Subject: Laser welding workstation for our hire fleet

Hello,

We hire out welding equipment to mould repairers and makers of small parts. We need an automatic pulsed Nd:YAG laser welding workstation of 400 W average power, complete with its own cooling. We would take 120 a year. Hirers change every few weeks and are not gentle, and few of them can align optics. Our fitter must be able to change a lamp on site without disturbing the mirrors.

Work and fixture weigh up to 30 kg together. Parts are 10 to 300 mm high, with seams anywhere in a field of 250 by 180 mm, and the machine should move at 100 mm/s. The operator watches the weld point on a screen and starts with both hands free. Our fixtures use M6 screws on a 25 mm grid. Argon comes in 6 mm tube and has to reach the seam.

Everything must roll through a doorway 900 mm wide and 2,100 mm high, with the screen taken off. The whole set may weigh 500 kg dry. Sites have two five-pole 380 V sockets of 32 A, and the set should draw no more than 15 kW. There is no cooling water, and summer workshops reach 30 °C. The rooms have a door contact. That contact, the stop button and opening the laser must each cut beam and motion without relying on software.

We can pay 24,000 dollars a set. The maker we have in mind is a sheet-metal and machine shop without foundry or moulding. Tooling made only for this product should stay under 6,000 dollars. The shop's deburring drum does not take large panels, so those edges are dressed by hand.

Regards,
Fleet purchasing

---

**1. From 400 W of light to 12 kW of heat**

A lamp-pumped YAG turns about 3.3% of its lamp power into beam, so 400 W needs 12 kW of lamps. One lamp takes 6 kW and would give half the power. Two lamps therefore flank one 7 mm rod in an oval ceramic reflector. This heat, the 30 kg of work and the doorway shape the rest.

**2. Move the work, not the laser**

A moving laser would swing about 42 kg, two water hoses and two lamp conduits along every seam. A cross table moves 45 kg at most (30 of work, 15 of slide and plate), with only light motor and sensor leads. The table wins.

- Both slides share one channel, 140 mm wide, and one carriage. Length is buffers, carriage, travel and fixed end: 32 + 130 + 310 + 68 = 540 mm for X, and 440 mm for Y with 210 of travel.
- Milled from solid, the channel would lose 70% of its block. It is an extrusion in aluminium 6063-T6, with only seats and holes machined.
- At the end of Y travel the plate's middle lies 124 mm off the X slide's centre. With the work centred on the plate, the worst guide block carries 353 N × 124 / 84 / 2 + 110 = about 370 N, light duty for a 15 mm profile rail rated above 10 kN.

**3. Enough force without servos**

Accelerating 45 kg at 1 m/s² takes 45 N, and turning screw and rotor about 100 N, plus wiper drag. A NEMA 23 stepper has about 0.3 N m left at 100 mm/s, and a ball screw of 5 mm lead makes that 2π × 0.3 × 0.9 / 0.005 = 340 N. A belt moving 40 mm a turn would be cheaper, but a full step would be 0.2 mm instead of 0.025. The price aim rules out servos and encoders. Two 7001 bearings take the thrust, and the far bearing floats.

**4. Reaching both 10 and 300 mm**

Focusing over the whole range with the lens tube alone would need a box 150 mm longer. Its foot would hang 300 mm above the plate, where the tallest work touches it. The height is therefore split:

- A motor moves the lens tube 140 mm on a Tr8 × 2 screw. It has 2π × 0.25 × 0.35 / 0.002 = 275 N for a tube of about 1 kg, and the screw holds itself.
- A hand-cranked screw jack lifts the whole laser 200 mm on two 30 mm shafts. At 10% efficiency, 410 N × 1 mm / 2π / 0.1 = 0.65 N m at the wheel. A motor would save effort only when jobs change, so the price decides for the crank.

The laser's housing is centred 20 mm from the column's axis, so mainly the head loads the bushings sideways.

**5. A lamp that comes out past the mirrors**

Short resonators tolerate more thermal lensing, but a 266 mm lamp must slide out rearward. It moves 223 mm to clear the gland plate, and its end then stands 1.5 mm short of the mirror plate. That fixes the stands 372 mm either side of the rod's middle. Optically each arm is about 0.32 m, stable to 2 / 0.32 = 6.2 dioptres. The estimate at 12 kW is 5.5, still to be tested.

Resonator, pointer and expander stand on a hollow aluminium bench, 190 by 80 mm, between milled tracks. One stand design serves both mirrors, the pointer and the beam expander.

**6. Heat in a second cabinet**

A plain radiator cannot bring water below the 30 °C air, and the alarm trips at 35 °C. Refrigeration is needed. Built into the welder, a 510 mm wide chiller beside the 700 mm cabinet would not pass the door, and its compressor would shake the optics. It gets its own case on castors.

The water takes 12 − 0.4 + 0.55 = 12.2 kW; at 30 l/min it warms by 6 K. The compressor gives 13 kW of cooling. Self-sealing couplings part both hoses at each end.

**7. A frame that survives hire**

The cabinet is welded from 40 × 40 × 2 tube in S235, with 1.5 mm skins. With the work centred, the worst cross member carries 410 N over 617 mm, about 20 MPa at its vent hole, 60 with the notch, against 235 at yield. Six 100 kg castors carry the 310 kg welder, and four feet level it. On a door sill three may take it all, 103 kg each, so stronger castors are needed. Doors hang on keyhole pins, so they stay up when their screws are out.

**8. Stopping without software**

Stop button, key switch, the switches of laser cover and mirror lid, and room contact open a two-channel safety relay. It drops two contactors in series, which feed lamps and drives. The shutter springs shut, one relay cuts the step pulses and another opens the lamp supplies' interlocks. Lost water flow also stops the lamps.

The head's mirror lid is only screwed on. Taken off, it takes the turning mirror along and would let the beam out toward the operator. A tongue on the lid therefore sits in a switch of the cover's type, in series with the cover's own. A 36 mm block holds this switch on the laser's front, and its lead runs inside the block.

The screws of both tongues are reached from outside. Undone with the rest, they would leave the tongue in its switch and the beam on. Their four sockets are therefore filled with epoxy resin after fitting, so that no key enters.

Table leads hang in loops. The head's conduit, the lamp conduits and the hoses have slack for the full lift.

**9. Making 120 a year**

- Tube: sawn and welded. Sheet: laser cut or punched, bent and mostly powder-coated; cut edges are brushed by hand by 0.2 to 0.5 mm before bending.
- Slides and bench: two extruded sections, sawn and milled. They are the only special tooling.
- Plates, column, optic mounts: milled aluminium 6061-T6. Tubes, rings and knobs: turned.
- Pump chamber: milled stainless steel 304 with PTFE ends, for deionised water.
- Bought: motors, screws, rails, jack, optics, lamps, supplies, computer, refrigeration parts, switches.

**10. Assembly and service**

1. Weld and coat the cabinet; fit feet and castors.
2. Fit supplies, controls, console and drawer.
3. Build the table aside on its base, X first, then Y and fixture plate; bolt it down.
4. Build the column aside and bolt it on; add the bench.
5. Build and leak-test the pump chamber aside; fit it and align the optics on the red pointer.
6. Fit head, camera, covers, doors and monitor.
7. Build the chiller, couple and fill it, and test every interlock.

For service, the laser cover lifts off upward, and dowels return slides and head to their places.

**11. Check against the brief**

- 400 W: to be tested.
- Lamp change without moving mirrors: 1.5 mm to spare as drawn; the tolerances of lamp and stands are still to be summed.
- 30 kg: met, about 370 N on the worst block with the work centred on the plate, 410 N centred on the field, against 10 kN.
- Field 250 × 180 mm: met, 302 × 202 between limit sensors, but its middle lies 34 and 19 mm off the plate's middle, so fixtures must be placed to suit.
- 100 mm/s: met by calculation for the table, 340 N against 145 N and wiper drag; the lens tube moves at 15 mm/s, which the buyer has yet to accept.
- Work 10 to 300 mm high: met; focus runs from about 1 to 341 mm above the plate.
- Screen, hands free: met, with a camera through the lens and two pedals.
- M6 on 25 mm: missed at four places, taken by the plate's own screws; these must move unless the buyer can spare the holes.
- Argon at the seam: to be tested. The 6 mm inlet is there, but the nozzle parks some 290 mm above the focus as drawn, so 30 loose hose links come with each set. With all of them the hose is 330 + 30 × 14 = 750 mm long. The lowest seam lies about 665 mm from the hose's thread in a straight line, which leaves 85 mm for the bend round the lens. Whether so long a hose keeps its aim is to be tried.
- Doorway: met in size; the welder still needs stronger castors for the sill. The smaller chiller rolls through by itself. With the monitor arm off, the welder is 806 mm wide at the worst table position and 1,825 mm high with the laser down.
- 500 kg: met on the estimate, 310 + 120 = 430 kg; to be weighed. Growth of 15% would still fit.
- 32 A sockets: met for the chiller, about 11 A on its busiest phase. Not shown for the welder: its 21 A leaves out the lamp supplies' losses and power factor, both to be measured.
- 15 kW: missed at full power. Lamps 12, compressor 4, pump 0.55 and the rest about 0.85 make 17.4 kW, plus the lamp supplies' own losses, which are to be measured. Question to the buyer: may the set draw this, or should the lamps be held below 15 − 5.4 = 9.6 kW, which leaves less than 320 W of beam?
- 30 °C: to be tested; the cooling margin is only 0.8 kW, so the compressor's and condenser's ratings in such air must be confirmed.
- Stop without software: met by the circuit for contact, button, laser cover and mirror lid, to be tested on each machine. Missed for the end plates: the front one unscrews from outside, takes head and lid switch along and frees the beam. Both need switches.
- 24,000 dollars: not costed; parts and hours are to be priced. Steppers, hand lift, shared slide section and common optic stand serve it.
- Tooling under 6,000 dollars: not costed; two extrusion dies, to be quoted.
- 120 a year, no foundry or moulding: no made piece needs either; shop hours are to be worked out.
- Rough hire: not shown; whether the alignment survives transport is to be tested.

Trade-offs I accept: the steppers run open loop, so lost steps show only at the next homing. The full lift takes 200 turns. Still open: cabinet doors need a tool but have no switches, and the relays for step pulses and lamp interlocks are single, behind the doubled contactors. A risk assessment must show whether to add switches and double the relays.

**12. What comes next**

The model below settles none of these points yet.

1. 15 kW: measure the lamp supplies' losses, then get the buyer's answer. Release waits for this.
2. Argon: try the longer hose before the first delivery.
3. All else left open above: settle it before release.

design.py (build123d, millimetres) builds the pieces and their assembly, and ends with product, the parts list, where each made piece names the folder of its shop programs. Its other words: bodies: what moves as one, the first standing still; joins: how the copies of a body hold; joints: a tree, each at 0 in the pose drawn; stops: copies that meet at the end of a range; couples: gears, screws, belts and cables; cables: drawn only; order: each copy with the way it comes from, and how far; show: about six seconds of the product at work; carries: the load of its use; yearly: how many are made in a year; spec: the ratings, loads, sizes and flows of such a product; drives: what moves each axis; tools: tool points with their payload; unit: two parts of one bought reducer or screw. Part 1 of 6:

FILE: design.py
"""Automatic pulsed Nd:YAG laser welding workstation, 400 W, with cross table, camera head and chiller."""

import math
from itertools import groupby

from build123d import *


X, Y, Z = Vector(1, 0, 0), Vector(0, 1, 0), Vector(0, 0, 1)
ORIGIN, CUT, SIDES = (0, 0, 0), Mode.SUBTRACT, (-1, 1)


def grid(us, vs):
    return [(u, v) for u in us for v in vs]


def corners(u, v, about=(0, 0)):
    return [(about[0] + i * u, about[1] + j * v) for i in SIDES for j in SIDES]


def row(middle, pitch, count):
    return [middle + pitch * (k - (count - 1) / 2) for k in range(count)]


def circle(radius, angles):
    return [(radius * math.cos(math.radians(a)), radius * math.sin(math.radians(a))) for a in angles]


def at_x(x, pattern):
    return [(x, y, z) for y, z in pattern]


def at_y(y, pattern):
    return [(x, y, z) for x, z in pattern]


def at_z(z, pattern):
    return [(x, y, z) for x, y in pattern]


def on(plane, pattern, height=0):
    return [plane.from_local_coords((u, v, height)) for u, v in pattern]


def moved(place, pattern):
    return [tuple((place * Pos(*p)).position)[:2] for p in pattern]


# ---------------------------------------------------------------- sizes

# Metric screws: pitch, clearance hole, counterbore, cap head, key.
PITCH = {3: 0.5, 4: 0.7, 5: 0.8, 6: 1, 8: 1.25, 10: 1.5, 12: 1.75, 16: 2}
CLEAR = {3: 3.4, 4: 4.5, 5: 5.5, 6: 6.6, 8: 9, 10: 11, 12: 13.5}
SINK = {3: 6.5, 4: 7.6, 5: 9.5, 6: 11, 8: 15, 10: 18}
CAP_HEAD = {3: 5.5, 4: 7, 5: 8.5, 6: 10, 8: 13, 10: 16}
KEY = {3: 2.5, 4: 3, 5: 4, 6: 5, 8: 6, 10: 8}
TAPPING_PILOT, TAPPING_CLEAR = 3.2, 4.8
CLINCH_HOLE, CLINCH_BODY = {3: 4.2, 4: 5.4, 5: 6.4, 6: 8.7}, {3: (6.3, 1.5), 4: (7.9, 2), 5: (8.7, 2), 6: (11, 4)}
RIVET_NUT, RIVET_HEAD, BONDING_WASHER = 6, 0.8, 0.5
DOWEL, DOWEL_LONG, DOWEL_IN, LEAD_IN = 5, 16, 10, 0.5  # ISO 2338
PRESSED, SLIP = DOWEL - 0.02, DOWEL + 0.02

# Cabinet
HALF, DEPTH, SILL = 350, 1550, 90
NOSE_Z, NOSE_Y, WORKTOP = 645, 85, 715
CONSOLE_Y, CREASE, BROW_Y, ROOF = 660, 960, 740, 1155
THIN, SKIN, WALL, BED = 1.2, 1.5, 2, 6
INSIDE = HALF - SKIN
KNEE_HALF, KNEE_TOP, KNEE_DEPTH = 273, 530, 60
KNEE_FITTINGS = [(30, 222), (30, 171)]
TUBE, TUBE_WALL = 40, 2  # welded frame
RAIL_X, BAY = INSIDE - TUBE / 2, INSIDE - TUBE
FRONT_POST, TALL_POSTS = 108, (765, 1135, DEPTH - SKIN - TUBE / 2)
DECK_Z, SHELF_Z = SILL + TUBE, 440
UNDER_WORKTOP, UNDER_ROOF = WORKTOP - SKIN, ROOF - SKIN
TABLE_BED_Y, COLUMN_BED_Y = (FRONT_POST + TUBE / 2, 535), (880, 1160)
FOOT_YS, CASTOR_STEP, CASTOR_X, CASTOR_HIGH, CASTOR_STEM = (100, 1480), 120, 292, SILL - BED, 20
MIDDLE_CASTOR_Y = 480
LOW_DOOR, LOW_DOOR_AT = (540, 540), (370, 395)
TALL_DOOR, TALL_DOORS_AT = (370, 970), [(930, 610), (1340, 610)]
REAR_DOOR, REAR_DOOR_Z = (590, 680), 450
DOOR_LAP, DOOR_SCREWS_IN, HANDLE_DOWN = 20, (48, 10), 60
DOOR_TOP_LAP, DOOR_PINS_IN, DOOR_LIFT = 32, (95, 21), 8  # each door hangs in two keyholes
PIN_SHANK, PIN_NECK, PIN_HEAD = 5.4, 4, 7
VENT, VENT_PITCH = (60, 5), (75, 15)
HANDLE_CUT, LATCH_CUT = (90, 18), (16, 40)
DRAWER_Z, DRAWER_FRONT, DRAWER_HALF, DRAWER_LONG, DRAWER_HIGH, DRAWER_TRAVEL = 604, (594, 58), 275, 300, 46, 220
RUNNER, RUNNER_Y, RUNNER_FIXED, RUNNER_MOVING = 13, (10, 360), (160, 320), (50, 250)
GROMMET_HOLE, BUSH_HOLE, GLAND_THREAD, SMALL_THREAD = 24, 10, 32, 25
LARGE_GLAND, SMALL_GLAND, LEAD_GLAND = (-12, 34), (-15, 26), (-15, 34)
# The inserts of the small glands, as (across, up, diameter) of each cable
INSERTS = {"Twin": [(-3, 0, 5), (3, 0, 5)], "Cord": [(0, 0, 12)], "Table": [(0, 3, 6), (-2, -3, 3), (2, -3, 3)]}
TABLE_GLANDS = [(300, 745), (0, 745)]
CONDUIT_AT = (205, 905)
FLOOR_GLAND, SIDE_GROMMET, CHILLER_EARTH = (-240, 170), (715, 745), (80, 60)
EARTH_STUDS = [(120, 560), (-275, 1400), (275, 1400), (290, 1480)]  # terminals, bench, pump chamber, mains cord
REAR_GLANDS, MAINS_AT, MAIN_SWITCH_AT = [(-60, 840), (0, 840)], (260, 840), (130, 860)
LINK_AT, LINK_PLUG, USB_AT = (-200, 840), 38, (-250, 890)
REAR_FANS, FAN_HOLES = [(-170, 990), (170, 990)], corners(52.5, 52.5)  # 120 mm fans

# Console: places are (across, up the face)
SLOPE = Plane((0, CONSOLE_Y, CREASE), x_dir=X, z_dir=(0, CREASE - ROOF, BROW_Y - CONSOLE_Y))
FASCIA = Plane((0, CONSOLE_Y, 0), x_dir=X, z_dir=-Y)
BEZEL, BEZEL_AT = (342, 190), (-172, 106)
PANEL, PANEL_AT, PANEL_CUT, PANEL_HOLES = (294, 170), (-184, 110), (240, 134), (100, 77)
SCREEN, SCREEN_AT, SCREEN_CUT, SCREEN_HOLES = (185, 150), (150, 109), (160, 110), (70, 65)
SWITCHES_AT = [(292, v) for v in row(116, 54, 3)]
STRIP, STRIP_AT = (218, 68), (197, 919)
BUTTON_XS = row(194, 28, 7)

# Electrics
SUPPLY_Y, SUPPLY_FEET = 1230, corners(234, 230)
BANK_Y, BANK_FEET = 865, corners(214, 45)
COMPUTER_AT, COMPUTER_FEET = (-170, 400), corners(102, 150)
CONTROL_Y, CONTROL_TOP, CONTROL_FEET = (140, 600), 566, [(-20, y) for y in (170, 370, 570)]
CONTROL_FLANGE, STAY_YS, STAY_SCREW_Z = 20, (335, 510), 550
SUPPLY_WINDOW, COMPUTER_WINDOW = (410, 400), (150, 240)  # the units' own bases close them
DRIVERS_AT, DRIVER_EARS = [(y, 480) for y in row(235, 55, 3)], [(0, -56), (0, 56)]
DRIVE_SUPPLY_AT, DRIVE_SUPPLY_EARS = (460, 480), [(-114, 0), (114, 0)]
HAT_RAIL_AT, HAT_RAIL_LONG = (370, 340), 420
BOARD, BOARD_AT, BOARD_HOLES, BOARD_LIFT, BOARD_HEADER = (220, 100, 1.6), (270, 210), grid(row(0, 70, 4), (-45, 45)), 10, 98
UPPER_TERMINALS = {"X driver": -88, "Y driver": -69, "Z driver": -50, "laser": 0, "lamps": 52, "safety": 73, "supply": 89}
LOWER_TERMINALS = {"X limits": -84, "Y limits": -58, "console": 0, "pedals": 50, "flow": 72, "valve": 89}
VALVE_AT, VALVE_EARS = (480, 200), [(-22, 0), (22, 0)]

# Cross table. A slide lies along its own x with the motor at +x; both slides share their section.
BEAM_Y = 325
TABLE_BASE, TABLE_BOLTS = (510, 400, 15), corners(230, 175)
X_HALF, Y_HALF, X_POSE, Y_POSE, Y_AHEAD = 270, 220, 8, 0, 15
SLIDE_HALF, SLIDE_WALL, SLIDE_FLOOR, SLIDE_SIDE, SLIDE_HIGH, END_PLATE = 70, 4, 13, 52, 78, 12
COVER_HALF, COVER_Z, COVER_SHEET, COVER_SCREWS = 46, 70, 3, (-30, 30)
SCREW_Z, BALL_LEAD = 36, 5
RAIL_Y, RAIL_SEAT, BLOCK_TOP = 42, 12, 40  # 15 mm profile rails
CARRIAGE_HALF, CARRIAGE_WIDE, CARRIAGE_DECK, WING, MOUNT = 65, 64, 62, 48, 56
BLOCKS_AT, BLOCK_WIDE, BLOCK_HOLES = corners(33, RAIL_Y), 34, corners(13, 13)
NUT_HOLES = [(y, SCREW_Z + z) for y, z in circle(19, (45, 135, 225, 315))]  # DIN 69051 nut
NUT_SINK = 6
FIXED_END, BEARING_BLOCK, BLOCK_BOLTS, BLOCK_DOWELS = 42, 26, (-20, 20), (-28, 28)
COUPLING_LONG = 30  # it ends at the motor plate, so that a key reaches both clamp screws
FIXED_SEAT, FAR_SEAT, BEARING_PROUD = 28, 26, 0.1  # H7: the retainer clamps the 7001 pair, the 6000 floats
RETAINER_HOLES = corners(13.5, 13.5, (0, SCREW_Z))
BUFFER, BUFFER_AT, BLOCK_STEEL = 16, (34, 50), 20
SENSOR_THICK, SENSOR_LONG, SENSOR_SCREWS, SENSOR_Z, OVERTRAVEL = 6, (-5, 22), (9, 18), 33, 4  # 1 mm beside the blocks
END_SCREWS = [(y, SLIDE_FLOOR / 2) for y in (-MOUNT, 0, MOUNT)]
END_DOWELS = [(y, SLIDE_FLOOR / 2) for y in (-28, 28)]
X_DOWELS, WING_DOWELS = [(-150, 0), (150, 0)], [(-10, -MOUNT), (10, MOUNT)]
DOWEL_SLOT = (8, SLIP)  # the X base's second dowel only sets its direction
Y_SEAT, FIXTURE_SEAT = Pos(Y=Y_AHEAD) * Rot(Z=90), Rot(Z=-90)
NEMA23, NEMA23_HOLES = 57, corners(23.57, 23.57)  # NEMA 23 face, pilot 38.1
SLIDE_WIRE = (62.5, 22)
X_MOUNTS, Y_MOUNTS = grid((-200, 0, 200), (-MOUNT, MOUNT)), corners(MOUNT, MOUNT, (-Y_AHEAD, 0))
KNOB_D, KNOB_LONG = 36, 12
FIXTURE, FIXTURE_PITCH = (400, 300, 12), 25

# Column, from the roof up
COLUMN_Y, COLUMN_HALF, COLUMN_WALL, COLUMN_FLANGE, COLUMN_TOP, COLUMN_CAP = 1020, 125, 12, 145, 235, 25
COLUMN_BOLTS, COLUMN_WELL, WALL_SCREWS = corners(135, 100), (70, 210), (-85, 73)
SADDLE_HIGH, SADDLE_SEAT, LIFT = 40, 20, 200
GUIDE_D, GUIDE_YS, BUSHING_LONG, BUSHING_HOLES = 30, (-80, 80), 123, corners(21.2, 21.2)
GUIDE_SEAT, JACK_SEAT = GUIDE_D + 0.02, 20.1
JACK_HIGH, JACK_HOLES, JACK_STEP = 60, corners(32, 36), 1  # 1 mm a turn
WORM_AT, HANDWHEEL_X = (25, 205), 150
SADDLE_Z = COLUMN_TOP + COLUMN_CAP
BENCH_BOLTS = corners(68, 100)

# Laser. Heights count from the bench's deck, lengths from the cabinet's front.
LASER_Y, LASER_PLATE, LASER_HALF, BENCH_HIGH, BENCH_WALL = (450, 1550), 10, 95, 80, 8
BENCH_Y = (LASER_Y[0] + LASER_PLATE, LASER_Y[1] - LASER_PLATE)
BENCH_TOP = ROOF + SADDLE_Z + SADDLE_HIGH + BENCH_HIGH
HOOD_HIGH, HOOD_LEAN, HOOD_RADIUS, HOOD_SCREW_YS = 120, 5, 13, (500, 1000, 1500)
HOOD_HALF = LASER_HALF - HOOD_HIGH * math.tan(math.radians(HOOD_LEAN))
BEAM = 60
BENCH_END_SCREWS = grid((-72, 72), (-BENCH_WALL / 2, BENCH_WALL / 2 - BENCH_HIGH))
BENCH_SIDE, BENCH_LIP, BENCH_GUSSET, BENCH_DOWELS = 5, 17, 15, [(-86, -71), (86, -71)]
GAS_HOSE_AT = (32, 14)
TRACK, STAND_THICK, STAND_FEET, FOOT_THICK = 45, 12, [(-32, 29), (32, 29)], 10  # all optics
STAND_HALF = TRACK - 0.03  # a slip fit between the milled tracks
# The rod lies midway between the flat mirrors, which keeps the resonator stable up to a thermal lens of 6.2 dioptres; 12 kW make 5.5.
CHAMBER_Y, RESONATOR_ARM = 1072, 372  # a lamp pulls out toward the rear
POINTER_Y, REAR_MIRROR_Y, OUTPUT_MIRROR_Y, EXPANDER_Y = 1494, CHAMBER_Y + RESONATOR_ARM, CHAMBER_Y - RESONATOR_ARM, 540
TILT_GAP, TILT_THICK, TILT_BALL, TILT_ADJUSTERS, TILT_PULLS = 4.5, 10, (-22, -22), [(22, -22), (-22, 22)], [(0, -21), (-21, 0)]
CHAMBER_HALF, CHAMBER_Z, CAP_THICK, LAMP_XS, CAVITY = 65, (-40, 28), 20, (-16, 16), (58, 26)
REFLECTOR_PLAY, REFLECTOR_WALL, CAVITY_END, TUBE_SEAT = 0.8, 4, 4, 2
REFLECTOR_HALF = CHAMBER_HALF - CAVITY_END - 0.5  # the caps never clamp ceramic or glass
WATER_GAP, TUBE_GLASS, BLEEDS = 2, 1, corners(7.5, 7)
CAP_SCREWS, CAP_FOOT_Y, PORT_YS, GALLERY_Z = grid((-39, 39), (-33, 21)), 34, (-22, 22), -23
PORT_THREAD, TAIL_OUT, TAIL_LONG, HOSE_D, HOSE_BORE = 20, 22, 38, 22, 16
COUPLING_ENDS = (-40, 85)
CAP_SEAL, CAP_SEAL_Z, GLAND_SCREWS, GLAND_THICK = (64, 50, 10), -8, [(-28, 0), (28, 0)], 5
SHUTTER_AT, SOLENOID_EARS, SHUTTER_SWING = (-20, 629), [(0, -24), (0, 24)], 45
DUMP_AT, DUMP_SCREWS = (67, 620), [(0, -18), (0, 18)]
COVER_SWITCH_AT, COVER_SWITCH_EARS, COVER_SWITCH_HIGH = (-64, 620), [(0, -19), (0, 19)], 100
CONDUIT_D, ELBOW_DROP, ELBOW_LONG, ELBOW_TURN = 25, 21, 40, 50
CONDUIT_END, HEAD_WIRES_AT, DECK_WIRES_AT = (0, 600), (-50, 520), (68, 540)
REAR_HOSES, REAR_LEADS = [(side * (STAND_HALF + TAIL_OUT), BEAM + GALLERY_Z) for side in SIDES], [(-60, 88), (60, 88)]
BENCH_EARTH, CHAMBER_EARTH = (-25, 1320), (32, 30)

# Head, about the point where the beam turns down
HEAD_HALF, HEAD_HIGH, HEAD_Y, HEAD_LID, HEAD_ROOM = 35, 36, (-30, 36), 6, (42, 52)
LID_SCREWS, CARRIER_SCREWS = circle(29, (30, 150, 270)), circle(14, (90, 210, 330))
SNOUT_LONG, SNOUT_SPIGOT, SNOUT_SCREWS = LASER_Y[0] - BEAM_Y - HEAD_Y[1], 34, corners(15, 15)
SNOUT_DOWEL, Z_BOX_DOWELS = (26, 0), [(0, 31), (30, -17)]
Z_BOX_X, Z_BOX_Y, Z_BOX_FOOT, Z_BOX_BACK, Z_BOX_FLOOR, Z_BOX_ROOF = (-95, -35), (-32, 36), -247, 24, -236, 26
Z_BOX_BOLTS, Z_COVER_SCREWS = [(30, -29), (30, 29)], [(-91, z) for z in row(-137, 100, 3)]
Z_AXIS_X, Z_POSE, Z_CARRIAGE_HALF, Z_LEAD = -63, -117, 24, 2
Z_RAIL_MIDDLE, Z_BLOCK_TOP, Z_BLOCK_HOLES, Z_TUBE_SCREWS = -135, 11, corners(10, 10), (-17, 17)  # 12 mm rail
Z_RAIL_HOLES, Z_NUT_HOLES = row(Z_RAIL_MIDDLE, 25, 8), [(0, -8), (0, 8)]
Z_SEAT, Z_PILOT = 16.04, 22.1  # bearing 688 in retaining compound
Z_SENSOR_AT, Z_LEDGE_END, Z_WIRE_AT = (-83.5, 17.5, -59), -95, (-80, -150)
NEMA17_LONG, NEMA17_HOLES = 48, corners(15.5, 15.5)  # NEMA 17 face, pilot 22
GUIDE_TUBE, ADAPTER_THICK, LENS_TUBE, LENS_TUBE_END = (62, 52), 12, (50, 42), -485
LENS_SEAT, CELL_LONG = -13, 32  # below the tube's end
GLASS_SEAT, GLASS_POCKET, WINDOW_RIM = 9, 1.6, 11  # about the cell's end; the rim stands 7 below the ring light
CAMERA_TUBE_LONG, FOCUS_GAP, FOCUS_TUBE_LONG = 57, 2, 26
CAMERA_SEAT = 18  # it puts the lens 80 from the sensor
GOOSENECK_AT = (-82, -18)
LID_SWITCH_AT, LID_SWITCH_BLOCK = (55, 0), 36  # about the beam, on the laser's front

# Monitor arm
ARM_PIVOT, ARM_Z, ARM_LONG, ARM_WIDE, ARM_THICK = (395, 705), 705, 280, 40, 22
ARM_SWING, ARM_STOP_RADIUS, STOP_PIN, STOP_PIN_LONG, KEYED_WASHER = 35, 15, 6, 40, 3
CORD_CLIP_AT = (88, 10)
BRACKET_WALL, BRACKET_SCREWS = 12, corners(18, 11, (ARM_PIVOT[1], 651))
POST_LIFT, POST_WIDE, POST_SHEET, POST_AHEAD, MONITOR_TURN = 15, 120, 5, 25, -6
MONITOR, MONITOR_UP, VESA = (440, 270, 42), 283, corners(37.5, 37.5)  # VESA 75
PEDALS_AT, PEDAL_TURN = [(402, -25), (470, -50)], -20

# Chiller, from the middle of its front
CHILLER_AT, CHILLER_TURN = (-772, 350), -4
CHILLER_HALF, CHILLER_DEEP, CHILLER_EAVES, CHILLER_TOP, CHILLER_LAP, CHILLER_RETURN = 255, 880, 835, 1035, 20, 45
CHILLER_CASTORS, CHILLER_PAN = grid((-185, 185), (70, 810)), 3
BEARER, BEARER_LONG, BEARER_YS = 25, 490, (180, 370, 475, 735)
CASE_FLANGE, POST_FLANGE, HOOD_PLAY = 30, 26, 1.5
CHILLER_SIDE, CHILLER_SIDE_YS, CHILLER_SIDE_Z = (410, 732), (230, 650), 466
CHILLER_FAN_YS, CHILLER_FAN_FEET = (235, 645), circle(172, (45, 135, 225, 315))
BOX_HALF, BOX_LINE = 205, [(-SKIN, 775), (-45, 694), (-45, 484), (-SKIN, 378)]
BOX_SCREWS = grid((-187, 187), (440, 710))
BOX_HINGE_ZS, HINGE_KNUCKLE, HINGE_LEAF, HINGE_AHEAD = (510, 690), (8, 22), 22, 3
CONTROLLER_AT, CONTROLLER_CUT, CONTROLLER_HOLES = (-102, 595), (100, 70), [(-56, 0), (56, 0)]
ISOLATOR_AT, ISOLATOR_HOLES = (118, 575), [(-27, 0), (27, 0)]
COMPRESSOR_AT, COMPRESSOR_FEET, COMPRESSOR_HIGH, RUBBER_MOUNT = (-110, 250), corners(95, 95), 430, 20  # chiller's inside and rear
COIL, SHROUD, SHROUD_SCREWS = (450, 760, 88), (452, 800), grid((-216, 216), (-380, 0, 380))  # about the case's middle
SHROUD_CLEAR = 5.2  # for M4: the bought shroud's threads stray by 1 over its length
COIL_END_SCREWS, COIL_POST_SCREW, FAN_WIRES_AT, PRESSURE_SWITCH_AT = (200, 422), 240, (-151.5, -390), (-60, -330)
TANK_AT, TANK_FEET, TANK, TANK_LEGS = (80, 605), corners(150, 105), (256, 300, 400), 70
TANK_NECK, FLOW_SWITCH_AT, PROBE_AT = (5, 100), (-60, 80), (-90, -100)
PUMP_AT, PUMP_FEET = (150, 270), corners(72, 40)
FILTER_AT, FILTER_STUDS, GAUGE_AT, GAUGE_STUDS = (-140, 600), [(-28, 0), (28, 0)], (185, 430), [(0, -100), (0, 100)]
FILLER_AT, DRAIN_AT, CHILLER_CORD_AT, CHILLER_LINK_AT = (85, 665), (100, 168), (-60, 700), (-130, 700)
STARTER_AT, STARTER_RAIL = (100, 715), 130
CHILLER_PORTS = [(150, 710), (20, 710)]
PLUGS_AT, PLUG_D = [(-120, 1780), (-760, 1560)], 80  # on the floor behind welder and chiller


# ---------------------------------------------------------------- features


def seat(at, way=Z, x_dir=None):
    return Location(Plane(at, x_dir=x_dir, z_dir=way))


def level(z):
    return Plane.XY.offset(z)


def across(y):
    """The plane at y whose sketch is (x, z); it extrudes toward -y."""
    return Plane.XZ.offset(-y)


def along(x):
    """The plane at x whose sketch is (y, z); it extrudes toward +x."""
    return Plane.YZ.offset(x)


def block(x, y, z, mode=Mode.ADD):
    """A box between pairs of coordinates; one number stands for so much to each side."""
    spans = [sorted(s) if isinstance(s, tuple) else (-s, s) for s in (x, y, z)]
    with Locations(tuple(low for low, _ in spans)):
        Box(*(high - low for low, high in spans), align=Align.MIN, mode=mode)


def rounds(points, way, d, length, mode=Mode.ADD):
    with Locations(*(seat(p, way) for p in points)):
        Cylinder(d / 2, length, align=(Align.CENTER, Align.CENTER, Align.MIN), mode=mode)


def drill(points, way, d, depth):
    rounds(points, way, d, depth, CUT)


def tap(points, way, m, depth, blind=False):
    """A thread at its major diameter; the core hole of a blind one runs three pitches deeper."""
    drill(points, way, m, depth)
    if blind:
        drill(points, way, round(m - PITCH[m], 1), depth + 3 * PITCH[m])


def counterbore(points, way, m, head, depth):
    drill(points, way, CLEAR[m], depth)
    drill(points, way, SINK[m], head)


def lead_in(points, way, d):
    with Locations(*(seat(p, way) for p in points)):
        Cone(d / 2 + LEAD_IN, d / 2, LEAD_IN, align=(Align.CENTER, Align.CENTER, Align.MIN), mode=CUT)


def seat_bore(points, way, d, depth):
    drill(points, way, d, depth)
    lead_in(points, way, d)


def dowel_holes(points, way, d):
    """A blind reamed hole, PRESSED or SLIP; its core hole runs 1 deeper."""
    depth = DOWEL_IN if d == PRESSED else DOWEL_LONG - DOWEL_IN + 0.5
    seat_bore(points, way, d, depth)
    drill(points, way, DOWEL - 0.2, depth + 1)


def pads(plane, centres, size, depth, radius=0, mode=Mode.ADD):
    """Rectangles or slots, extruded from a plane."""
    with BuildSketch(plane) as sketch:
        with Locations(*centres):
            if 2 * radius >= min(size):
                SlotOverall(max(size), min(size), rotation=90 * (size[1] > size[0]))
            elif radius:
                RectangleRounded(*size, radius)
            else:
                Rectangle(*size)
    extrude(sketch.sketch, abs(depth), dir=plane.z_dir * math.copysign(1, depth), mode=mode)


def windows(plane, centres, size, depth, radius=0):
    pads(plane, centres, size, depth, radius, CUT)


def prism(plane, outline, depth, radii=None, mode=Mode.ADD):
    """An outline extruded from a plane; radii rounds the corners of those numbers."""
    with BuildSketch(plane) as sketch:
        Polygon(*outline, align=None)
        for k, radius in (radii or {}).items():
            fillet(sketch.vertices().sort_by_distance((*outline[k], 0))[0], radius)
    extrude(sketch.sketch, abs(depth), dir=plane.z_dir * math.copysign(1, depth), mode=mode)


def hexagon(plane, flats, depth, mode=Mode.ADD):
    prism(plane, circle(flats / math.sqrt(3), range(0, 360, 60)), depth, mode=mode)


def turned(*outline, mode=Mode.ADD):
    """A half section of (diameter, z), revolved about z."""
    with BuildSketch(Plane.XZ) as sketch:
        Polygon(*((d / 2, z) for d, z in outline), align=None)
    revolve(sketch.sketch, Axis.Z, mode=mode)


def folded(plane, line, t, width, radius=None):
    """Bent sheet of thickness t that lies to the left of a line, with inner radius t unless given."""
    radius, face = radius or t, [Vector(*p) for p in line]
    normals = [Z.cross(b - a).normalized() for a, b in zip(face, face[1:])]
    back = [p + (m + n) * (t / (1 + m.dot(n))) for p, m, n in zip(face, normals[:1] + normals, normals + normals[-1:])]
    radii = {}
    for k, (m, n) in enumerate(zip(normals, normals[1:]), 1):
        radii[k], radii[-1 - k] = (radius + t, radius) if m.cross(n).Z > 0 else (radius, radius + t)
    prism(plane, [(p.X, p.Y) for p in face + back[::-1]], width, radii)


def pan(wide, long, high, t):
    """A tray on z = 0 with four flanges up and relieved corners."""
    u, v = wide / 2, long / 2
    folded(across(v - 3 * t), [(-u, high), (-u, 0), (u, 0), (u, high)], t, long - 6 * t)
    folded(along(3 * t - u), [(-v, high), (-v, 0), (v, 0), (v, high)], t, wide - 6 * t)


def pipe(points, d, start=None):
    with BuildLine() as path:
        Spline(*points, tangents=start and [start, Vector(points[-1]) - Vector(points[-2])])
    with BuildSketch(Plane(path.line @ 0, z_dir=path.line % 0)) as section:
        Circle(d / 2)
    sweep(section.sketch, path.line)


# ---------------------------------------------------------------- standard parts


def make_cap_screw(m, length):
    with BuildPart() as screw:
        head = CAP_HEAD[m]
        turned((0, -length), (0.8 * m, -length), (m, 0.1 * m - length), (m, 0), (head, 0), (head, 0.9 * m), (0.9 * head, m), (0, m))
        hexagon(level(m), KEY[m], -0.55 * m, CUT)
    return screw.part


def make_button_screw(m, length):
    with BuildPart() as screw:
        turned((0, -length), (0.8 * m, -length), (m, 0.1 * m - length), (m, 0), (1.9 * m, 0), (1.9 * m, 0.1 * m), (1.5 * m, 0.35 * m), (0.8 * m, 0.55 * m), (0, 0.55 * m))
        hexagon(level(0.55 * m), 0.6 * m, -0.35 * m, CUT)
    return screw.part


def make_set_screw(m, length):
    with BuildPart() as screw:
        turned((0, -length), (0.77 * m, -length), (m, 0.12 * m - length), (m, 0), (0, 0))
        hexagon(level(0), m / 2, -m / 2, CUT)
    return screw.part


def make_tapping_screw():
    with BuildPart() as screw:
        turned((0, -9.5), (1, -9.5), (4.2, -6.5), (4.2, 0), (8, 0), (8, 1.8), (5, 3.1), (0, 3.1))
        block(2, 0.5, (1.2, 3.1), CUT)
        block(0.5, 2, (1.2, 3.1), CUT)
    return screw.part


def make_nut(m, flats, high):
    with BuildPart() as nut:
        hexagon(level(0), flats, high)
        drill([ORIGIN], Z, m, high)
    return nut.part


def make_ring(outside, bore, high):
    """A washer, ring nut, bearing ring or bush on z = 0."""
    with BuildPart() as ring:
        turned((bore, 0), (outside, 0), (outside, high), (bore, high))
    return ring.part


def make_disc(d, high):
    """A mirror, lens or window on z = 0."""
    with BuildPart() as disc:
        rounds([ORIGIN], Z, d, high)
    return disc.part


def make_o_ring(bore, cord):
    with BuildPart() as ring:
        Torus((bore + cord) / 2, cord / 2)
    return ring.part


def make_clinch_nut(m):
    with BuildPart() as nut:
        shank, (body, high) = CLINCH_HOLE[m], CLINCH_BODY[m]
        turned((m, -0.9), (shank, -0.9), (shank, 0), (body, 0), (body, high), (m, high))
    return nut.part


def make_rivet_nut():
    """As it is set in the wall of a tube."""
    with BuildPart() as nut:
        back, d = -TUBE_WALL, RIVET_NUT
        turned((4, -10), (d, -10), (d, back - 1.2), (8, back - 1.2), (8, back), (d, back), (d, 0), (9, 0), (9, RIVET_HEAD), (4.6, RIVET_HEAD), (4.6, -4), (4, -4))
    return nut.part


def make_earth_lug():
    with BuildPart() as lug:
        pads(level(0), [(0, -4)], (10, 18), 0.8, 5)
        rounds([(0, -9, 2.8)], -Y, 5.4, 9)
        drill([ORIGIN], Z, 5.3, 0.8)
    return lug.part


def make_ball():
    with BuildPart() as ball:
        Sphere(3)
    return ball.part


def make_dowel():
    with BuildPart() as dowel:
        turned((0, 0), (DOWEL - 1, 0), (DOWEL, 0.5), (DOWEL, DOWEL_LONG - 0.5), (DOWEL - 1, DOWEL_LONG), (0, DOWEL_LONG))
    return dowel.part


# ---------------------------------------------------------------- cabinet

TALL_FRONT, TALL_BACK = TALL_POSTS[0] - TUBE / 2, TALL_POSTS[-1] + TUBE / 2
TUBE_LENGTHS = {
    "Bottom rail": TALL_BACK - SKIN,
    "Cross member": 2 * BAY,
    "Short post": UNDER_WORKTOP - TUBE - DECK_Z,
    "Tall post": UNDER_ROOF - TUBE - DECK_Z,
    "Worktop rail": TALL_FRONT - FRONT_POST + TUBE / 2,
    "Drawer rail": TALL_FRONT - FRONT_POST - TUBE / 2,
    "Top rail": TALL_BACK - TALL_FRONT,
}


def frame_tube(name):
    """Square tube along y from 0, with a vent for welding."""
    long = TUBE_LENGTHS[name]
    pads(across(long), [(0, 0)], (TUBE, TUBE), long, 2 * TUBE_WALL)
    windows(across(long), [(0, 0)], (TUBE - 2 * TUBE_WALL,) * 2, long, TUBE_WALL)
    drill([(0, long / 2, -TUBE / 2)], Z, 6, TUBE_WALL)


def make_bottom_rail():
    with BuildPart() as rail:
        frame_tube("Bottom rail")
        drill([(0, y - SKIN, -TUBE / 2) for y in FOOT_YS], Z, 18, TUBE_WALL)
    return rail.part


def make_cross_member():
    with BuildPart() as member:
        frame_tube("Cross member")
    return member.part


def make_short_post():
    with BuildPart() as post:
        frame_tube("Short post")
    return post.part


def make_tall_post():
    with BuildPart() as post:
        frame_tube("Tall post")
    return post.part


def make_worktop_rail():
    with BuildPart() as rail:
        frame_tube("Worktop rail")
    return rail.part


def make_drawer_rail():
    with BuildPart() as rail:
        frame_tube("Drawer rail")
        for side in SIDES:
            drill([(side * TUBE / 2, y - TABLE_BED_Y[0], 0) for y in RUNNER_FIXED], -side * X, RIVET_NUT, TUBE_WALL)
    return rail.part


def make_top_rail():
    with BuildPart() as rail:
        frame_tube("Top rail")
    return rail.part


def make_foot_plate():
    """About the foot's stem; turned over, it serves the other side."""
    with BuildPart() as plate:
        pads(level(-BED / 2), [(-17, CASTOR_STEP / 2)], (72, CASTOR_STEP + 70), BED, 5)
        tap([(0, 0, BED / 2)], -Z, 16, BED)
        drill([(CASTOR_X - RAIL_X, CASTOR_STEP, BED / 2)], -Z, 12.5, BED)
    return plate.part


def make_bracket_pad():
    """In the corner of worktop rail and post; the monitor hangs on either side."""
    with BuildPart() as pad:
        block(BED / 2, (2 * ARM_PIVOT[1] - TALL_FRONT, TALL_FRONT), (DRAWER_Z + TUBE / 2 + 2, UNDER_WORKTOP - TUBE))
        tap(at_x(BED / 2, BRACKET_SCREWS), -X, 5, BED)
    return pad.part


def rack_holes():
    return [(x, SUPPLY_Y + y) for x, y in SUPPLY_FEET] + [(x, BANK_Y + y) for x, y in BANK_FEET]


def floor_holes():
    return rack_holes() + [(COMPUTER_AT[0] + x, COMPUTER_AT[1] + y) for x, y in COMPUTER_FEET] + CONTROL_FEET + EARTH_STUDS


def make_floor():
    with BuildPart() as floor:
        block(BAY - 1, (FRONT_POST - TUBE / 2 + 5, TALL_BACK - 5), (0, WALL))
        drill(at_z(0, floor_holes()), Z, CLINCH_HOLE[5], WALL)
        drill(at_z(WALL, [FLOOR_GLAND]), -Z, SMALL_THREAD + 0.5, WALL)
        windows(level(0), [(0, SUPPLY_Y)], SUPPLY_WINDOW, WALL, 20)
        windows(level(0), [COMPUTER_AT], COMPUTER_WINDOW, WALL, 20)
    return floor.part


def make_shelf():
    with BuildPart() as shelf:
        block(BAY - 40, (TALL_FRONT + 5, TALL_BACK - 5), (0, WALL))
        drill(at_z(0, rack_holes()), Z, CLINCH_HOLE[5], WALL)
        windows(level(0), [(0, SUPPLY_Y)], SUPPLY_WINDOW, WALL, 20)
    return shelf.part


def make_table_bed():
    with BuildPart() as bed:
        block(BAY, TABLE_BED_Y, (-BED, 0))
        windows(level(0), [(x, BEAM_Y) for x in (-155, 155)], (250, 280), -BED, 20)
        tap([(x, BEAM_Y + y, 0) for x, y in TABLE_BOLTS], -Z, 6, BED)
    return bed.part


def make_control_stay():
    """It hangs under the table bed, and holds the top of the control plate."""
    with BuildPart() as stay:
        block((-BED, 0), 20, (STAY_SCREW_Z - 10, UNDER_WORKTOP - BED))
        tap([(0, 0, STAY_SCREW_Z)], -X, 5, BED)
    return stay.part


def make_column_bed():
    with BuildPart() as bed:
        block(170, COLUMN_BED_Y, (-BED, 0))
        windows(level(0), [(0, COLUMN_Y)], COLUMN_WELL, -BED, 20)
        tap([(x, COLUMN_Y + y, 0) for x, y in COLUMN_BOLTS], -Z, 6, BED)
    return bed.part


def door_screws(size, about=(0, 0)):
    """Side doors are screwed at top and bottom, the others at their upright edges."""
    u, v = DOOR_SCREWS_IN if size in (LOW_DOOR, TALL_DOOR) else DOOR_SCREWS_IN[::-1]
    return corners(size[0] / 2 - u, size[1] / 2 - v, about)


def door_pins(size, about=(0, 0)):
    u, v = DOOR_PINS_IN
    return [(about[0] + side * (size[0] / 2 - u), about[1] + size[1] / 2 - v) for side in SIDES]


def door_opening(plane, size, at):
    """With the two keyholes above it."""
    (wide, high), (u, v), slot = size, at, PIN_NECK + 0.4
    windows(plane, [(u, v - (DOOR_TOP_LAP - DOOR_LAP) / 2)], (wide - 2 * DOOR_LAP, high - DOOR_LAP - DOOR_TOP_LAP), SKIN, 10)
    windows(plane, [(u, v + (DOOR_LIFT - PIN_NECK) / 2) for u, v in door_pins(size, at)], (slot, DOOR_LIFT), SKIN, slot / 2)
    drill(on(plane, [(u, v + DOOR_LIFT) for u, v in door_pins(size, at)]), plane.z_dir, PIN_HEAD + 1, SKIN)


SIDE_DOORS = [(LOW_DOOR, LOW_DOOR_AT)] + [(TALL_DOOR, at) for at in TALL_DOORS_AT]
SIDE_NUTS, REAR_NUTS = [p for size, at in SIDE_DOORS for p in door_screws(size, at)], door_screws(REAR_DOOR, (0, REAR_DOOR_Z))


def make_side_skin():
    with BuildPart() as skin:
        outline = [(0, SILL), (DEPTH, SILL), (DEPTH, ROOF), (BROW_Y, ROOF), (CONSOLE_Y, CREASE), (CONSOLE_Y, WORKTOP), (NOSE_Y, WORKTOP), (0, NOSE_Z)]
        prism(along(0), outline, SKIN, {k: 2 * SKIN for k in (3, 4, 6, 7)})
        for size, at in SIDE_DOORS:
            door_opening(along(0), size, at)
        drill(at_x(0, SIDE_NUTS), X, CLINCH_HOLE[4], SKIN)
        drill(at_x(0, BRACKET_SCREWS), X, 8, SKIN)
        drill(at_x(0, [SIDE_GROMMET]), X, GROMMET_HOLE, SKIN)
    return skin.part


def make_front_skin():
    with BuildPart() as skin:
        folded(along(-INSIDE), [(CONSOLE_Y, WORKTOP), (NOSE_Y, WORKTOP), (0, NOSE_Z), (0, SILL)], SKIN, 2 * INSIDE)
        block(KNEE_HALF, (0, SKIN), (SILL, KNEE_TOP), CUT)
        windows(across(SKIN), [(0, DRAWER_Z)], (2 * (DRAWER_HALF + RUNNER + 2), DRAWER_HIGH + 6), SKIN, 2)
        drill([(x, BEAM_Y + y, WORKTOP) for x, y in TABLE_BOLTS], -Z, 8, SKIN)
    return skin.part


def make_console_skin():
    with BuildPart() as skin:
        folded(along(-INSIDE), [(DEPTH, ROOF), (BROW_Y, ROOF), (CONSOLE_Y, CREASE), (CONSOLE_Y, UNDER_WORKTOP)], SKIN, 2 * INSIDE)
        for at, cut, holes in ((PANEL_AT, PANEL_CUT, PANEL_HOLES), (SCREEN_AT, SCREEN_CUT, SCREEN_HOLES)):
            windows(SLOPE, [at], cut, -SKIN, 2)
            drill(on(SLOPE, corners(*holes, at)), -SLOPE.z_dir, CLEAR[3], SKIN)
        drill(on(SLOPE, SWITCHES_AT), -SLOPE.z_dir, 22.4, SKIN)
        drill(on(FASCIA, grid(BUTTON_XS, STRIP_AT[1:])), Y, 16.4, SKIN)
        drill(on(FASCIA, TABLE_GLANDS), Y, SMALL_THREAD + 0.5, SKIN)
        windows(level(ROOF), [(0, COLUMN_Y)], COLUMN_WELL, -SKIN, 20)
        drill([(x, COLUMN_Y + y, ROOF) for x, y in COLUMN_BOLTS], -Z, 8, SKIN)
        drill([(CONDUIT_AT[0], CONDUIT_AT[1], ROOF)], -Z, GLAND_THREAD + 0.5, SKIN)
    return skin.part


def make_rear_skin():
    with BuildPart() as skin:
        block(INSIDE, (-SKIN, 0), (SILL, UNDER_ROOF))
        door_opening(across(0), REAR_DOOR, (0, REAR_DOOR_Z))
        drill(at_y(0, REAR_NUTS), -Y, CLINCH_HOLE[4], SKIN)
        drill(at_y(0, [*REAR_GLANDS, MAINS_AT]), -Y, GLAND_THREAD + 0.5, SKIN)
        for at, d in ((MAIN_SWITCH_AT, 41), (LINK_AT, 16.4), (USB_AT, 22.4)):
            drill(at_y(0, [at]), -Y, d, SKIN)
        drill(at_y(0, moved(Pos(*MAIN_SWITCH_AT), ISOLATOR_HOLES)), -Y, CLEAR[3], SKIN)
        for x, z in REAR_FANS:
            windows(across(0), grid([x], row(z, 11, 9)), (90, 6), SKIN, 3)
            drill([(x + u, 0, z + v) for u, v in FAN_HOLES], -Y, CLEAR[4], SKIN)
    return skin.part


def make_knee_recess():
    with BuildPart() as recess:
        side, back, top = KNEE_HALF + SKIN, KNEE_DEPTH + SKIN, KNEE_TOP + SKIN
        folded(level(SILL), [(side, SKIN), (side, back), (-side, back), (-side, SKIN)], SKIN, top - 3 * SKIN - SILL)
        folded(along(3 * SKIN - side), [(back, SILL), (back, top), (SKIN, top)], SKIN, 2 * side - 6 * SKIN)
        drill(at_x(-side, KNEE_FITTINGS), X, 16.4, SKIN)
    return recess.part


def vented_door(size, columns, banks):
    """Banks of slots as (middle, rows), and a flush handle at the top."""
    pads(level(0), [(0, 0)], size, THIN)
    slots = grid(row(0, VENT_PITCH[0], columns), [v for middle, rows in banks for v in row(middle, VENT_PITCH[1], rows)])
    windows(level(0), slots, VENT, THIN, VENT[1] / 2)
    windows(level(0), [(0, size[1] / 2 - HANDLE_DOWN)], HANDLE_CUT, THIN)
    drill(at_z(0, door_screws(size)), Z, CLEAR[4], THIN)
    drill(at_z(0, door_pins(size)), Z, PIN_SHANK, THIN)


def make_low_door():
    with BuildPart() as door:
        vented_door(LOW_DOOR, 5, [(-130, 10)])
    return door.part


def make_tall_door():
    with BuildPart() as door:
        vented_door(TALL_DOOR, 3, [(-340, 10), (220, 16)])
    return door.part


def make_rear_door():
    with BuildPart() as door:
        vented_door(REAR_DOOR, 6, [(-200, 8), (110, 8)])
    return door.part


def make_drawer_tray():
    with BuildPart() as tray:
        low, top = -DRAWER_HIGH / 2, DRAWER_HIGH / 2
        folded(across(DRAWER_LONG - 3 * THIN), [(-DRAWER_HALF, top), (-DRAWER_HALF, low), (DRAWER_HALF, low), (DRAWER_HALF, top)], THIN, DRAWER_LONG - 3 * THIN)
        folded(along(3 * THIN - DRAWER_HALF), [(0, low), (DRAWER_LONG, low), (DRAWER_LONG, top)], THIN, 2 * DRAWER_HALF - 6 * THIN)
        for side in SIDES:
            drill([(side * DRAWER_HALF, y, 0) for y in RUNNER_MOVING], -side * X, CLEAR[4], THIN)
    return tray.part


def make_drawer_front():
    with BuildPart() as front:
        pads(level(0), [(0, 0)], DRAWER_FRONT, THIN, 2)
        windows(level(0), [(0, 0)], HANDLE_CUT, THIN)
    return front.part


def hat_rail_holes(long):
    return [(side * (long / 2 - 7), 0) for side in SIDES]


def control_nuts():
    """Places on the plate's back, by thread."""
    units = [(at, DRIVER_EARS) for at in DRIVERS_AT] + [(DRIVE_SUPPLY_AT, DRIVE_SUPPLY_EARS), (HAT_RAIL_AT, hat_rail_holes(HAT_RAIL_LONG)), (VALVE_AT, VALVE_EARS)]
    return {m: [(0, y + u, z + v) for (y, z), ears in mounted for u, v in ears] for m, mounted in ((4, units), (3, [(BOARD_AT, BOARD_HOLES)]))}


def make_control_plate():
    with BuildPart() as plate:
        (front, back), foot, top, relief = CONTROL_Y, DECK_Z + WALL, CONTROL_TOP - WALL, 3 * WALL
        folded(across(back - relief), [(-35, foot), (WALL, foot), (WALL, top), (CONTROL_FLANGE, top)], WALL, back - front - 2 * relief)
        folded(level(foot + relief), [(-CONTROL_FLANGE, front), (WALL, front), (WALL, back), (-CONTROL_FLANGE, back)], WALL, top - foot - 2 * relief)
        drill(at_z(foot, CONTROL_FEET), Z, CLEAR[5], WALL)
        drill(at_x(0, grid(STAY_YS, [STAY_SCREW_Z])), X, CLEAR[5], WALL)
        for m, holes in control_nuts().items():
            drill(holes, X, CLINCH_HOLE[m], WALL)
    return plate.part


def make_panel_bezel():
    with BuildPart() as bezel:
        pads(level(0), [BEZEL_AT], BEZEL, WALL, 3)
        windows(level(0), [PANEL_AT], PANEL_CUT, WALL, 2)
        drill(at_z(0, corners(*PANEL_HOLES, PANEL_AT)), Z, CLEAR[3], WALL)
    return bezel.part


def make_button_plate():
    with BuildPart() as plate:
        pads(level(0), [(0, 0)], STRIP, WALL, 12)
        drill([(x - STRIP_AT[0], 0, 0) for x in BUTTON_XS], Z, 16.4, WALL)
    return plate.part


def make_interface_board():
    with BuildPart() as board:
        pads(level(0), [(0, 0)], BOARD[:2], BOARD[2])
        drill(at_z(0, BOARD_HOLES), Z, 3.2, BOARD[2])
    return board.part


# Bought fittings of the cabinet. Those for a panel have its face at z = 0 and their body below.


def make_levelling_foot():
    with BuildPart() as foot:
        turned((0, 0), (100, 0), (100, 12), (90, 22), (56, 34), (30, 38), (0, 38))
    return foot.part


def make_foot_stem():
    with BuildPart() as stem:
        hexagon(level(38), 24, 10)
        rounds([(0, 0, 48)], Z, 16, 62)
    return stem.part


def make_castor_fork():
    with BuildPart() as fork:
        turned((0, 70), (50, 70), (50, 78), (26, 78), (26, CASTOR_HIGH), (12, CASTOR_HIGH), (12, CASTOR_HIGH + CASTOR_STEM), (0, CASTOR_HIGH + CASTOR_STEM))
        for y in (-15, 18):
            prism(across(y), [(-17, 71), (17, 71), (36, 30), (28, 22), (18, 24)], 3)
        rounds([(25, -20, 32)], Y, 8, 40)
        prism(across(12), [(18, 73), (18, 71), (44, 65), (58, 67), (58, 69), (44, 67)], 24)  # brake pedal
    return fork.part


def make_castor_wheel():
    with BuildPart() as wheel:
        turned((8, -14), (30, -14), (34, -11), (52, -11), (54, -13), (60, -13), (64, -9), (64, 9), (60, 13), (54, 13), (52, 11), (34, 11), (30, 14), (8, 14))
    return wheel.part


def snap_in(cut, rim, deep):
    """A cup with a rim, and a barbed tongue at each end that catches behind the sheet."""
    u, v = cut[0] / 2 - 0.1, cut[1] / 2 - 0.1
    pads(level(0), [(0, 0)], (cut[0] + 2 * rim, cut[1] + 2 * rim), 2, 3)
    block(u, v, (-deep, 0))
    block(u - 1.2, v - 1.2, (1.2 - deep, 2), CUT)
    for side in SIDES:
        prism(across(4), [(side * u, -THIN), (side * (u + 0.6), -THIN), (side * u, -THIN - 4)], 8)


def make_flush_handle():
    with BuildPart() as handle:
        snap_in(HANDLE_CUT, 5, 12)
    return handle.part


def make_panel_latch():
    with BuildPart() as latch:
        snap_in(LATCH_CUT, 3, 8)
        block(5, (-18, 4), (-7, 3))
    return latch.part


def make_door_pin():
    """The door's inner face lies on z = 0."""
    with BuildPart() as pin:
        neck = -SKIN - 0.5
        turned((0, THIN), (PIN_SHANK, THIN), (PIN_SHANK, 0), (PIN_NECK, 0), (PIN_NECK, neck), (PIN_HEAD, neck), (PIN_HEAD, neck - 1), (PIN_HEAD - 2, neck - 2), (0, neck - 2))
    return pin.part


def make_grommet(wall, blind=False):
    with BuildPart() as grommet:
        d = GROMMET_HOLE
        turned((19, 3), (d + 4, 3), (d + 6, 0), (d, 0), (d, -wall), (d + 3, -wall), (d - 1, -wall - 3), (19, -wall - 3))
        if blind:
            rounds([(0, 0, 1.5)], Z, 19, 1.5)
    return grommet.part


def make_wire_bush():
    with BuildPart() as bush:
        turned((7, -11), (BUSH_HOLE, -11), (BUSH_HOLE + 0.3, -10), (BUSH_HOLE + 0.3, 0), (13, 0), (13, 1.5), (7, 1.5))
    return bush.part


def make_gland(thread, span, insert):
    with BuildPart() as gland:
        (low, high), cap = span, thread + 5
        turned((0, low), (thread, low), (thread, 0), (cap, 0), (cap, high - 4), (cap - 3, high), (0, high))
        hexagon(level(0), cap + 1, 8)
        for u, v, d in insert:
            drill([(u, v, low)], Z, d, high - low)
    return gland.part


def make_runner_channel():
    """Its back lies on x = 0."""
    with BuildPart() as channel:
        block((-9, 0), RUNNER_Y, 13.5)
        block((-9, -1.5), RUNNER_Y, 10, CUT)
        for side in SIDES:
            block((-3.9, -1.5), (RUNNER_Y[1] - 25 - DRAWER_TRAVEL, RUNNER_Y[1] - 20 - DRAWER_TRAVEL), (side * 4.2, side * 10))
        drill([(0, y, 0) for y in RUNNER_FIXED], -X, CLEAR[4], 1.5)
    return channel.part


def make_runner_bar():
    with BuildPart() as bar:
        block((-RUNNER, -4), (RUNNER_Y[0], RUNNER_Y[1] - 10), 9.95)
        for side in SIDES:
            block((-4, -2), (RUNNER_Y[1] - 20, RUNNER_Y[1] - 10), (side * 4.2, side * 9))
        drill([(-RUNNER, y, 0) for y in RUNNER_FIXED], X, 9, 9)
        tap([(-RUNNER, y, 0) for y in RUNNER_MOVING], X, 4, 9)
    return bar.part


def make_keyboard():
    with BuildPart() as keyboard:
        pads(level(0), [(0, 0)], (440, 135), 14, 6)
        pads(level(14), grid([0], row(0, 19, 6)), (414, 15), 6)
    return keyboard.part


def make_supply_panel():
    with BuildPart() as panel:
        pads(level(0), [(0, 0)], PANEL, 6, 3)
        pads(level(0), [(0, 0)], (PANEL_CUT[0] - 2, PANEL_CUT[1] - 2), -35, 3)
        tap(at_z(0, corners(*PANEL_HOLES)), Z, 3, 5.4)
    return panel.part


def make_panel_readout():
    with BuildPart() as readout:
        pads(level(0), [(0, 0)], (36, 13), 1)
    return readout.part


def make_panel_keypad():
    with BuildPart() as keypad:
        pads(level(0), [(0, 0)], (66, 50), 0.6)
        pads(level(0.6), grid(row(0, 16, 4), row(0, 16, 3)), (12, 12), 1.4)
    return keypad.part


def make_camera_screen():
    with BuildPart() as screen:
        pads(level(0), [(0, 0)], SCREEN, 10, 3)
        windows(level(10), [(0, 5)], (163, 122), -1.5)
        rounds([(x, -66, 10) for x in (-72, -52, -32, 22, 40, 56, 74)], Z, 7, 1.5)
        pads(level(0), [(0, 0)], (SCREEN_CUT[0] - 2, SCREEN_CUT[1] - 2), -25, 3)
        tap(at_z(0, corners(*SCREEN_HOLES)), Z, 3, 6)
    return screen.part


def make_stop_button():
    with BuildPart() as button:
        turned((0, -45), (20, -45), (20, -14), (22, -14), (22, 0), (30, 0), (30, 8), (20, 9), (20, 16), (40, 16), (40, 23), (32, 28), (0, 30))
    return button.part


def make_lit_switch():
    with BuildPart() as switch:
        turned((0, -40), (20, -40), (20, -14), (22, -14), (22, 0), (30, 0), (30, 8), (28, 10), (23, 10), (23, 8), (21, 8), (21, 12), (0, 13))
    return switch.part

def make_key_switch():
    """At off, with its key drawn out."""
    with BuildPart() as switch:
        turned((0, -40), (20, -40), (20, -14), (22, -14), (22, 0), (30, 0), (30, 8), (28, 10), (23, 10), (23, 8), (21, 8), (21, 11), (0, 11))
        block(1, 4.5, (-10, 11), CUT)
    return switch.part


def make_small_button():
    with BuildPart() as button:
        turned((0, -30), (14, -30), (14, -14), (16, -14), (16, 0), (21, 0), (21, 4), (19, 6), (16, 6), (16, 5), (15, 5), (15, 8), (0, 8.5))
    return button.part


def make_oblong_button():
    with BuildPart() as button:
        turned((0, -30), (14, -30), (14, -14), (16, -14), (16, 0), (0, 0))
        pads(level(0), [(0, 0)], (26, 20), 6, 1.5)
        pads(level(6), [(0, 0)], (22, 16), 2.5, 1)
    return button.part


def make_dimmer():
    with BuildPart() as dimmer:
        turned((0, -30), (14, -30), (14, -14), (16, -14), (16, 0), (27, 0), (27, 3), (20, 4), (18, 18), (0, 18))
    return dimmer.part


def make_bulkhead_fitting():
    with BuildPart() as fitting:
        turned((6, -22), (12, -22), (12, -12), (16, -12), (16, 0), (20, 0), (20, 6), (12, 6), (12, 24), (6, 24))
    return fitting.part


def make_socket():
    with BuildPart() as socket:
        turned((0, -14), (16, -14), (16, 0), (20, 0), (20, 2), (16, 2), (16, 8), (13, 8), (13, 2), (0, 2))
    return socket.part


def make_link_socket():
    """With its plug in."""
    with BuildPart() as socket:
        turned((0, -14), (16, -14), (16, 0), (20, 0), (20, 2), (16, 2), (16, 4), (18, 4), (18, 16), (15, 16), (15, 32), (9, LINK_PLUG), (0, LINK_PLUG))
    return socket.part


def make_usb_socket():
    with BuildPart() as socket:
        turned((0, -25), (20, -25), (20, -14), (22, -14), (22, 0), (27, 0), (27, 3), (0, 3))
        block(6.25, 2.55, (-6, 3), CUT)
    return socket.part


def make_cabinet_fan():
    with BuildPart() as fan:
        pads(level(0), [(0, 0)], (120, 120), -25, 6)
        drill([ORIGIN], -Z, 114, 25)
        rounds([(0, 0, -1)], -Z, 44, 24)
        block(58, 3, (-25, -23))
        with PolarLocations(36, 7):
            with Locations((0, 0, -12)):
                Box(34, 24, 1.2, rotation=(35, 0, 0))
        tap(at_z(0, FAN_HOLES), -Z, 4, 10)
    return fan.part


def footed(feet, margin, m, thick=2):
    """The base plate of a bought unit, with its screw holes."""
    xs, ys = zip(*feet)
    block((min(xs) - margin, max(xs) + margin), (min(ys) - margin, max(ys) + margin), (0, thick))
    drill(at_z(0, feet), Z, CLEAR[m], thick)


def make_lamp_supply():
    with BuildPart() as supply:
        footed(SUPPLY_FEET, 11, 5)
        block(220, 265, (2, 220))
        drill([(x, 265, 110) for x in (-120, 20)], -Y, 116, 4)
        windows(across(-262), grid(row(0, 110, 3), row(130, 14, 8)), (90, 6), 3)
        block((120, 200), (265, 277), (60, 160))
    return supply.part


def make_capacitor_bank():
    with BuildPart() as bank:
        footed(BANK_FEET, 11, 5)
        cans = [(x, 0) for x in row(0, 98, 4)]
        rounds(at_z(2, cans), Z, 90, 160)
        pads(level(162), [(0, 0)], (360, 64), 11, 8)  # the insulating cover of busbars and bleeders
    return bank.part


def make_computer():
    with BuildPart() as computer:
        footed(COMPUTER_FEET, 11, 5)
        block(88, 180, (2, 330))
        windows(along(-88), grid(row(0, 100, 3), row(150, 14, 10)), (80, 6), 3)
        rounds([(-88, 140, 290)], -X, 16, 2)
    return computer.part


def make_stepper_driver():
    with BuildPart() as driver:
        block(17, 61, (0, 3))
        block(17, 50, (3, 76))
        windows(level(76), [(x, 0) for x in (-13, -9, -5)], (2, 100), -66)
        pads(level(76), [(8, -22), (8, 24)], (12, 36), 10)
        drill(at_z(0, DRIVER_EARS), Z, CLEAR[4], 3)
    return driver.part


def make_drive_supply():
    with BuildPart() as supply:
        block(120, 20, (0, 3))
        block(107.5, 57.5, (0, 30))
        drill([(40, 0, 30)], -Z, 58, 2)
        block((-105, -90), 45, (30, 38))
        drill(at_z(0, DRIVE_SUPPLY_EARS), Z, CLEAR[4], 3)
    return supply.part


def make_hat_rail(long):
    with BuildPart() as rail:  # EN 60715 top hat, 35 x 7.5
        half = [(13.5, 0), (13.5, 6.5), (17.5, 6.5), (17.5, 7.5), (12.5, 7.5), (12.5, 1)]
        prism(along(-long / 2), half + [(-y, z) for y, z in reversed(half)], long)
        drill(at_z(0, hat_rail_holes(long)), Z, CLEAR[4], 1)
    return rail.part


def make_rail_device(wide, high, deep):
    """A breaker, relay or supply whose clip grips the top hat rail."""
    with BuildPart() as device:
        block(wide / 2, high / 2, (4, deep - 18))
        block(wide / 2, 22.5, (deep - 18, deep))
        block(wide / 2, 17.5, (6.5, 7.5), CUT)
        block(wide / 2, 15.5, (4, 6.5), CUT)
        drill(at_z(deep - 18, grid(row(0, 18, max(1, int(wide // 18))), (8 - high / 2, high / 2 - 8))), -Z, 7, 6)
    return device.part


def make_board_spacer():
    with BuildPart() as spacer:
        hexagon(level(0), 5.5, BOARD_LIFT)
        rounds([ORIGIN], -Z, 3, 6)
        tap([(0, 0, BOARD_LIFT)], -Z, 3, 7)
    return spacer.part


def make_gas_valve():
    with BuildPart() as valve:
        block(28, 12, (0, 3))
        block(14, 14, (0, 26))
        rounds([(0, -28, 14)], Y, 12, 56)
        rounds([(0, 0, 26)], Z, 28, 34)
        drill(at_z(0, VALVE_EARS), Z, CLEAR[4], 3)
    return valve.part


def make_pedal_base():
    with BuildPart() as base:
        pads(level(0), [(0, 0)], (66, 100), 8, 6)
        prism(along(-33), [(28, 8), (44, 8), (44, 30), (28, 30)], 66, {2: 5})
    return base.part


def make_pedal_treadle():
    with BuildPart() as treadle:
        prism(along(-34), [(-52, 8), (28, 8), (28, 31), (-52, 25)], 68, {3: 6})
        windows(level(32), grid([0], row(-10, 8, 7)), (54, 2), -6.5)
    return treadle.part


def make_mains_plug():
    """The cord enters at z = 0."""
    with BuildPart() as plug:
        turned((0, 0), (36, 0), (44, 30), (70, 60), (PLUG_D, 100), (PLUG_D, 112), (63, 112), (63, 157), (57, 157), (57, 115), (0, 115))
        rounds(at_z(115, circle(15, range(0, 360, 72))), Z, 6, 38)
    return plug.part


# ---------------------------------------------------------------- cross table


def slide_travel(half):
    """The carriage's places at the two buffers."""
    return -half + BUFFER + CARRIAGE_HALF, half - FIXED_END - BEARING_BLOCK - BUFFER - CARRIAGE_HALF


def sensor_places(half):
    """Where the steel of the leading guide block stands, shortly before each buffer."""
    return [end + side * (BLOCKS_AT[-1][0] + BLOCK_STEEL - OVERTRAVEL) for end, side in zip(slide_travel(half), SIDES)]


def sensor_screws(half):
    return [(x + u, SLIDE_HALF, SENSOR_Z) for x in sensor_places(half) for u in SENSOR_SCREWS]


def rail_span(half):
    return 5 - half, half - 85


def rail_holes(half):
    start, end = rail_span(half)
    return row((start + end) / 2, 60, int((end - start) // 60) + 1)


def slide_section():
    """The extruded channel, before its rail seats are milled."""
    half = [(SLIDE_HALF, 0), (SLIDE_HALF, SLIDE_SIDE), (SLIDE_HALF - SLIDE_WALL, SLIDE_SIDE), (SLIDE_HALF - SLIDE_WALL, SLIDE_FLOOR)]
    return half + [(-y, z) for y, z in reversed(half)]


def block_places(half, ys):
    return grid([half - FIXED_END - BEARING_BLOCK / 2], ys)
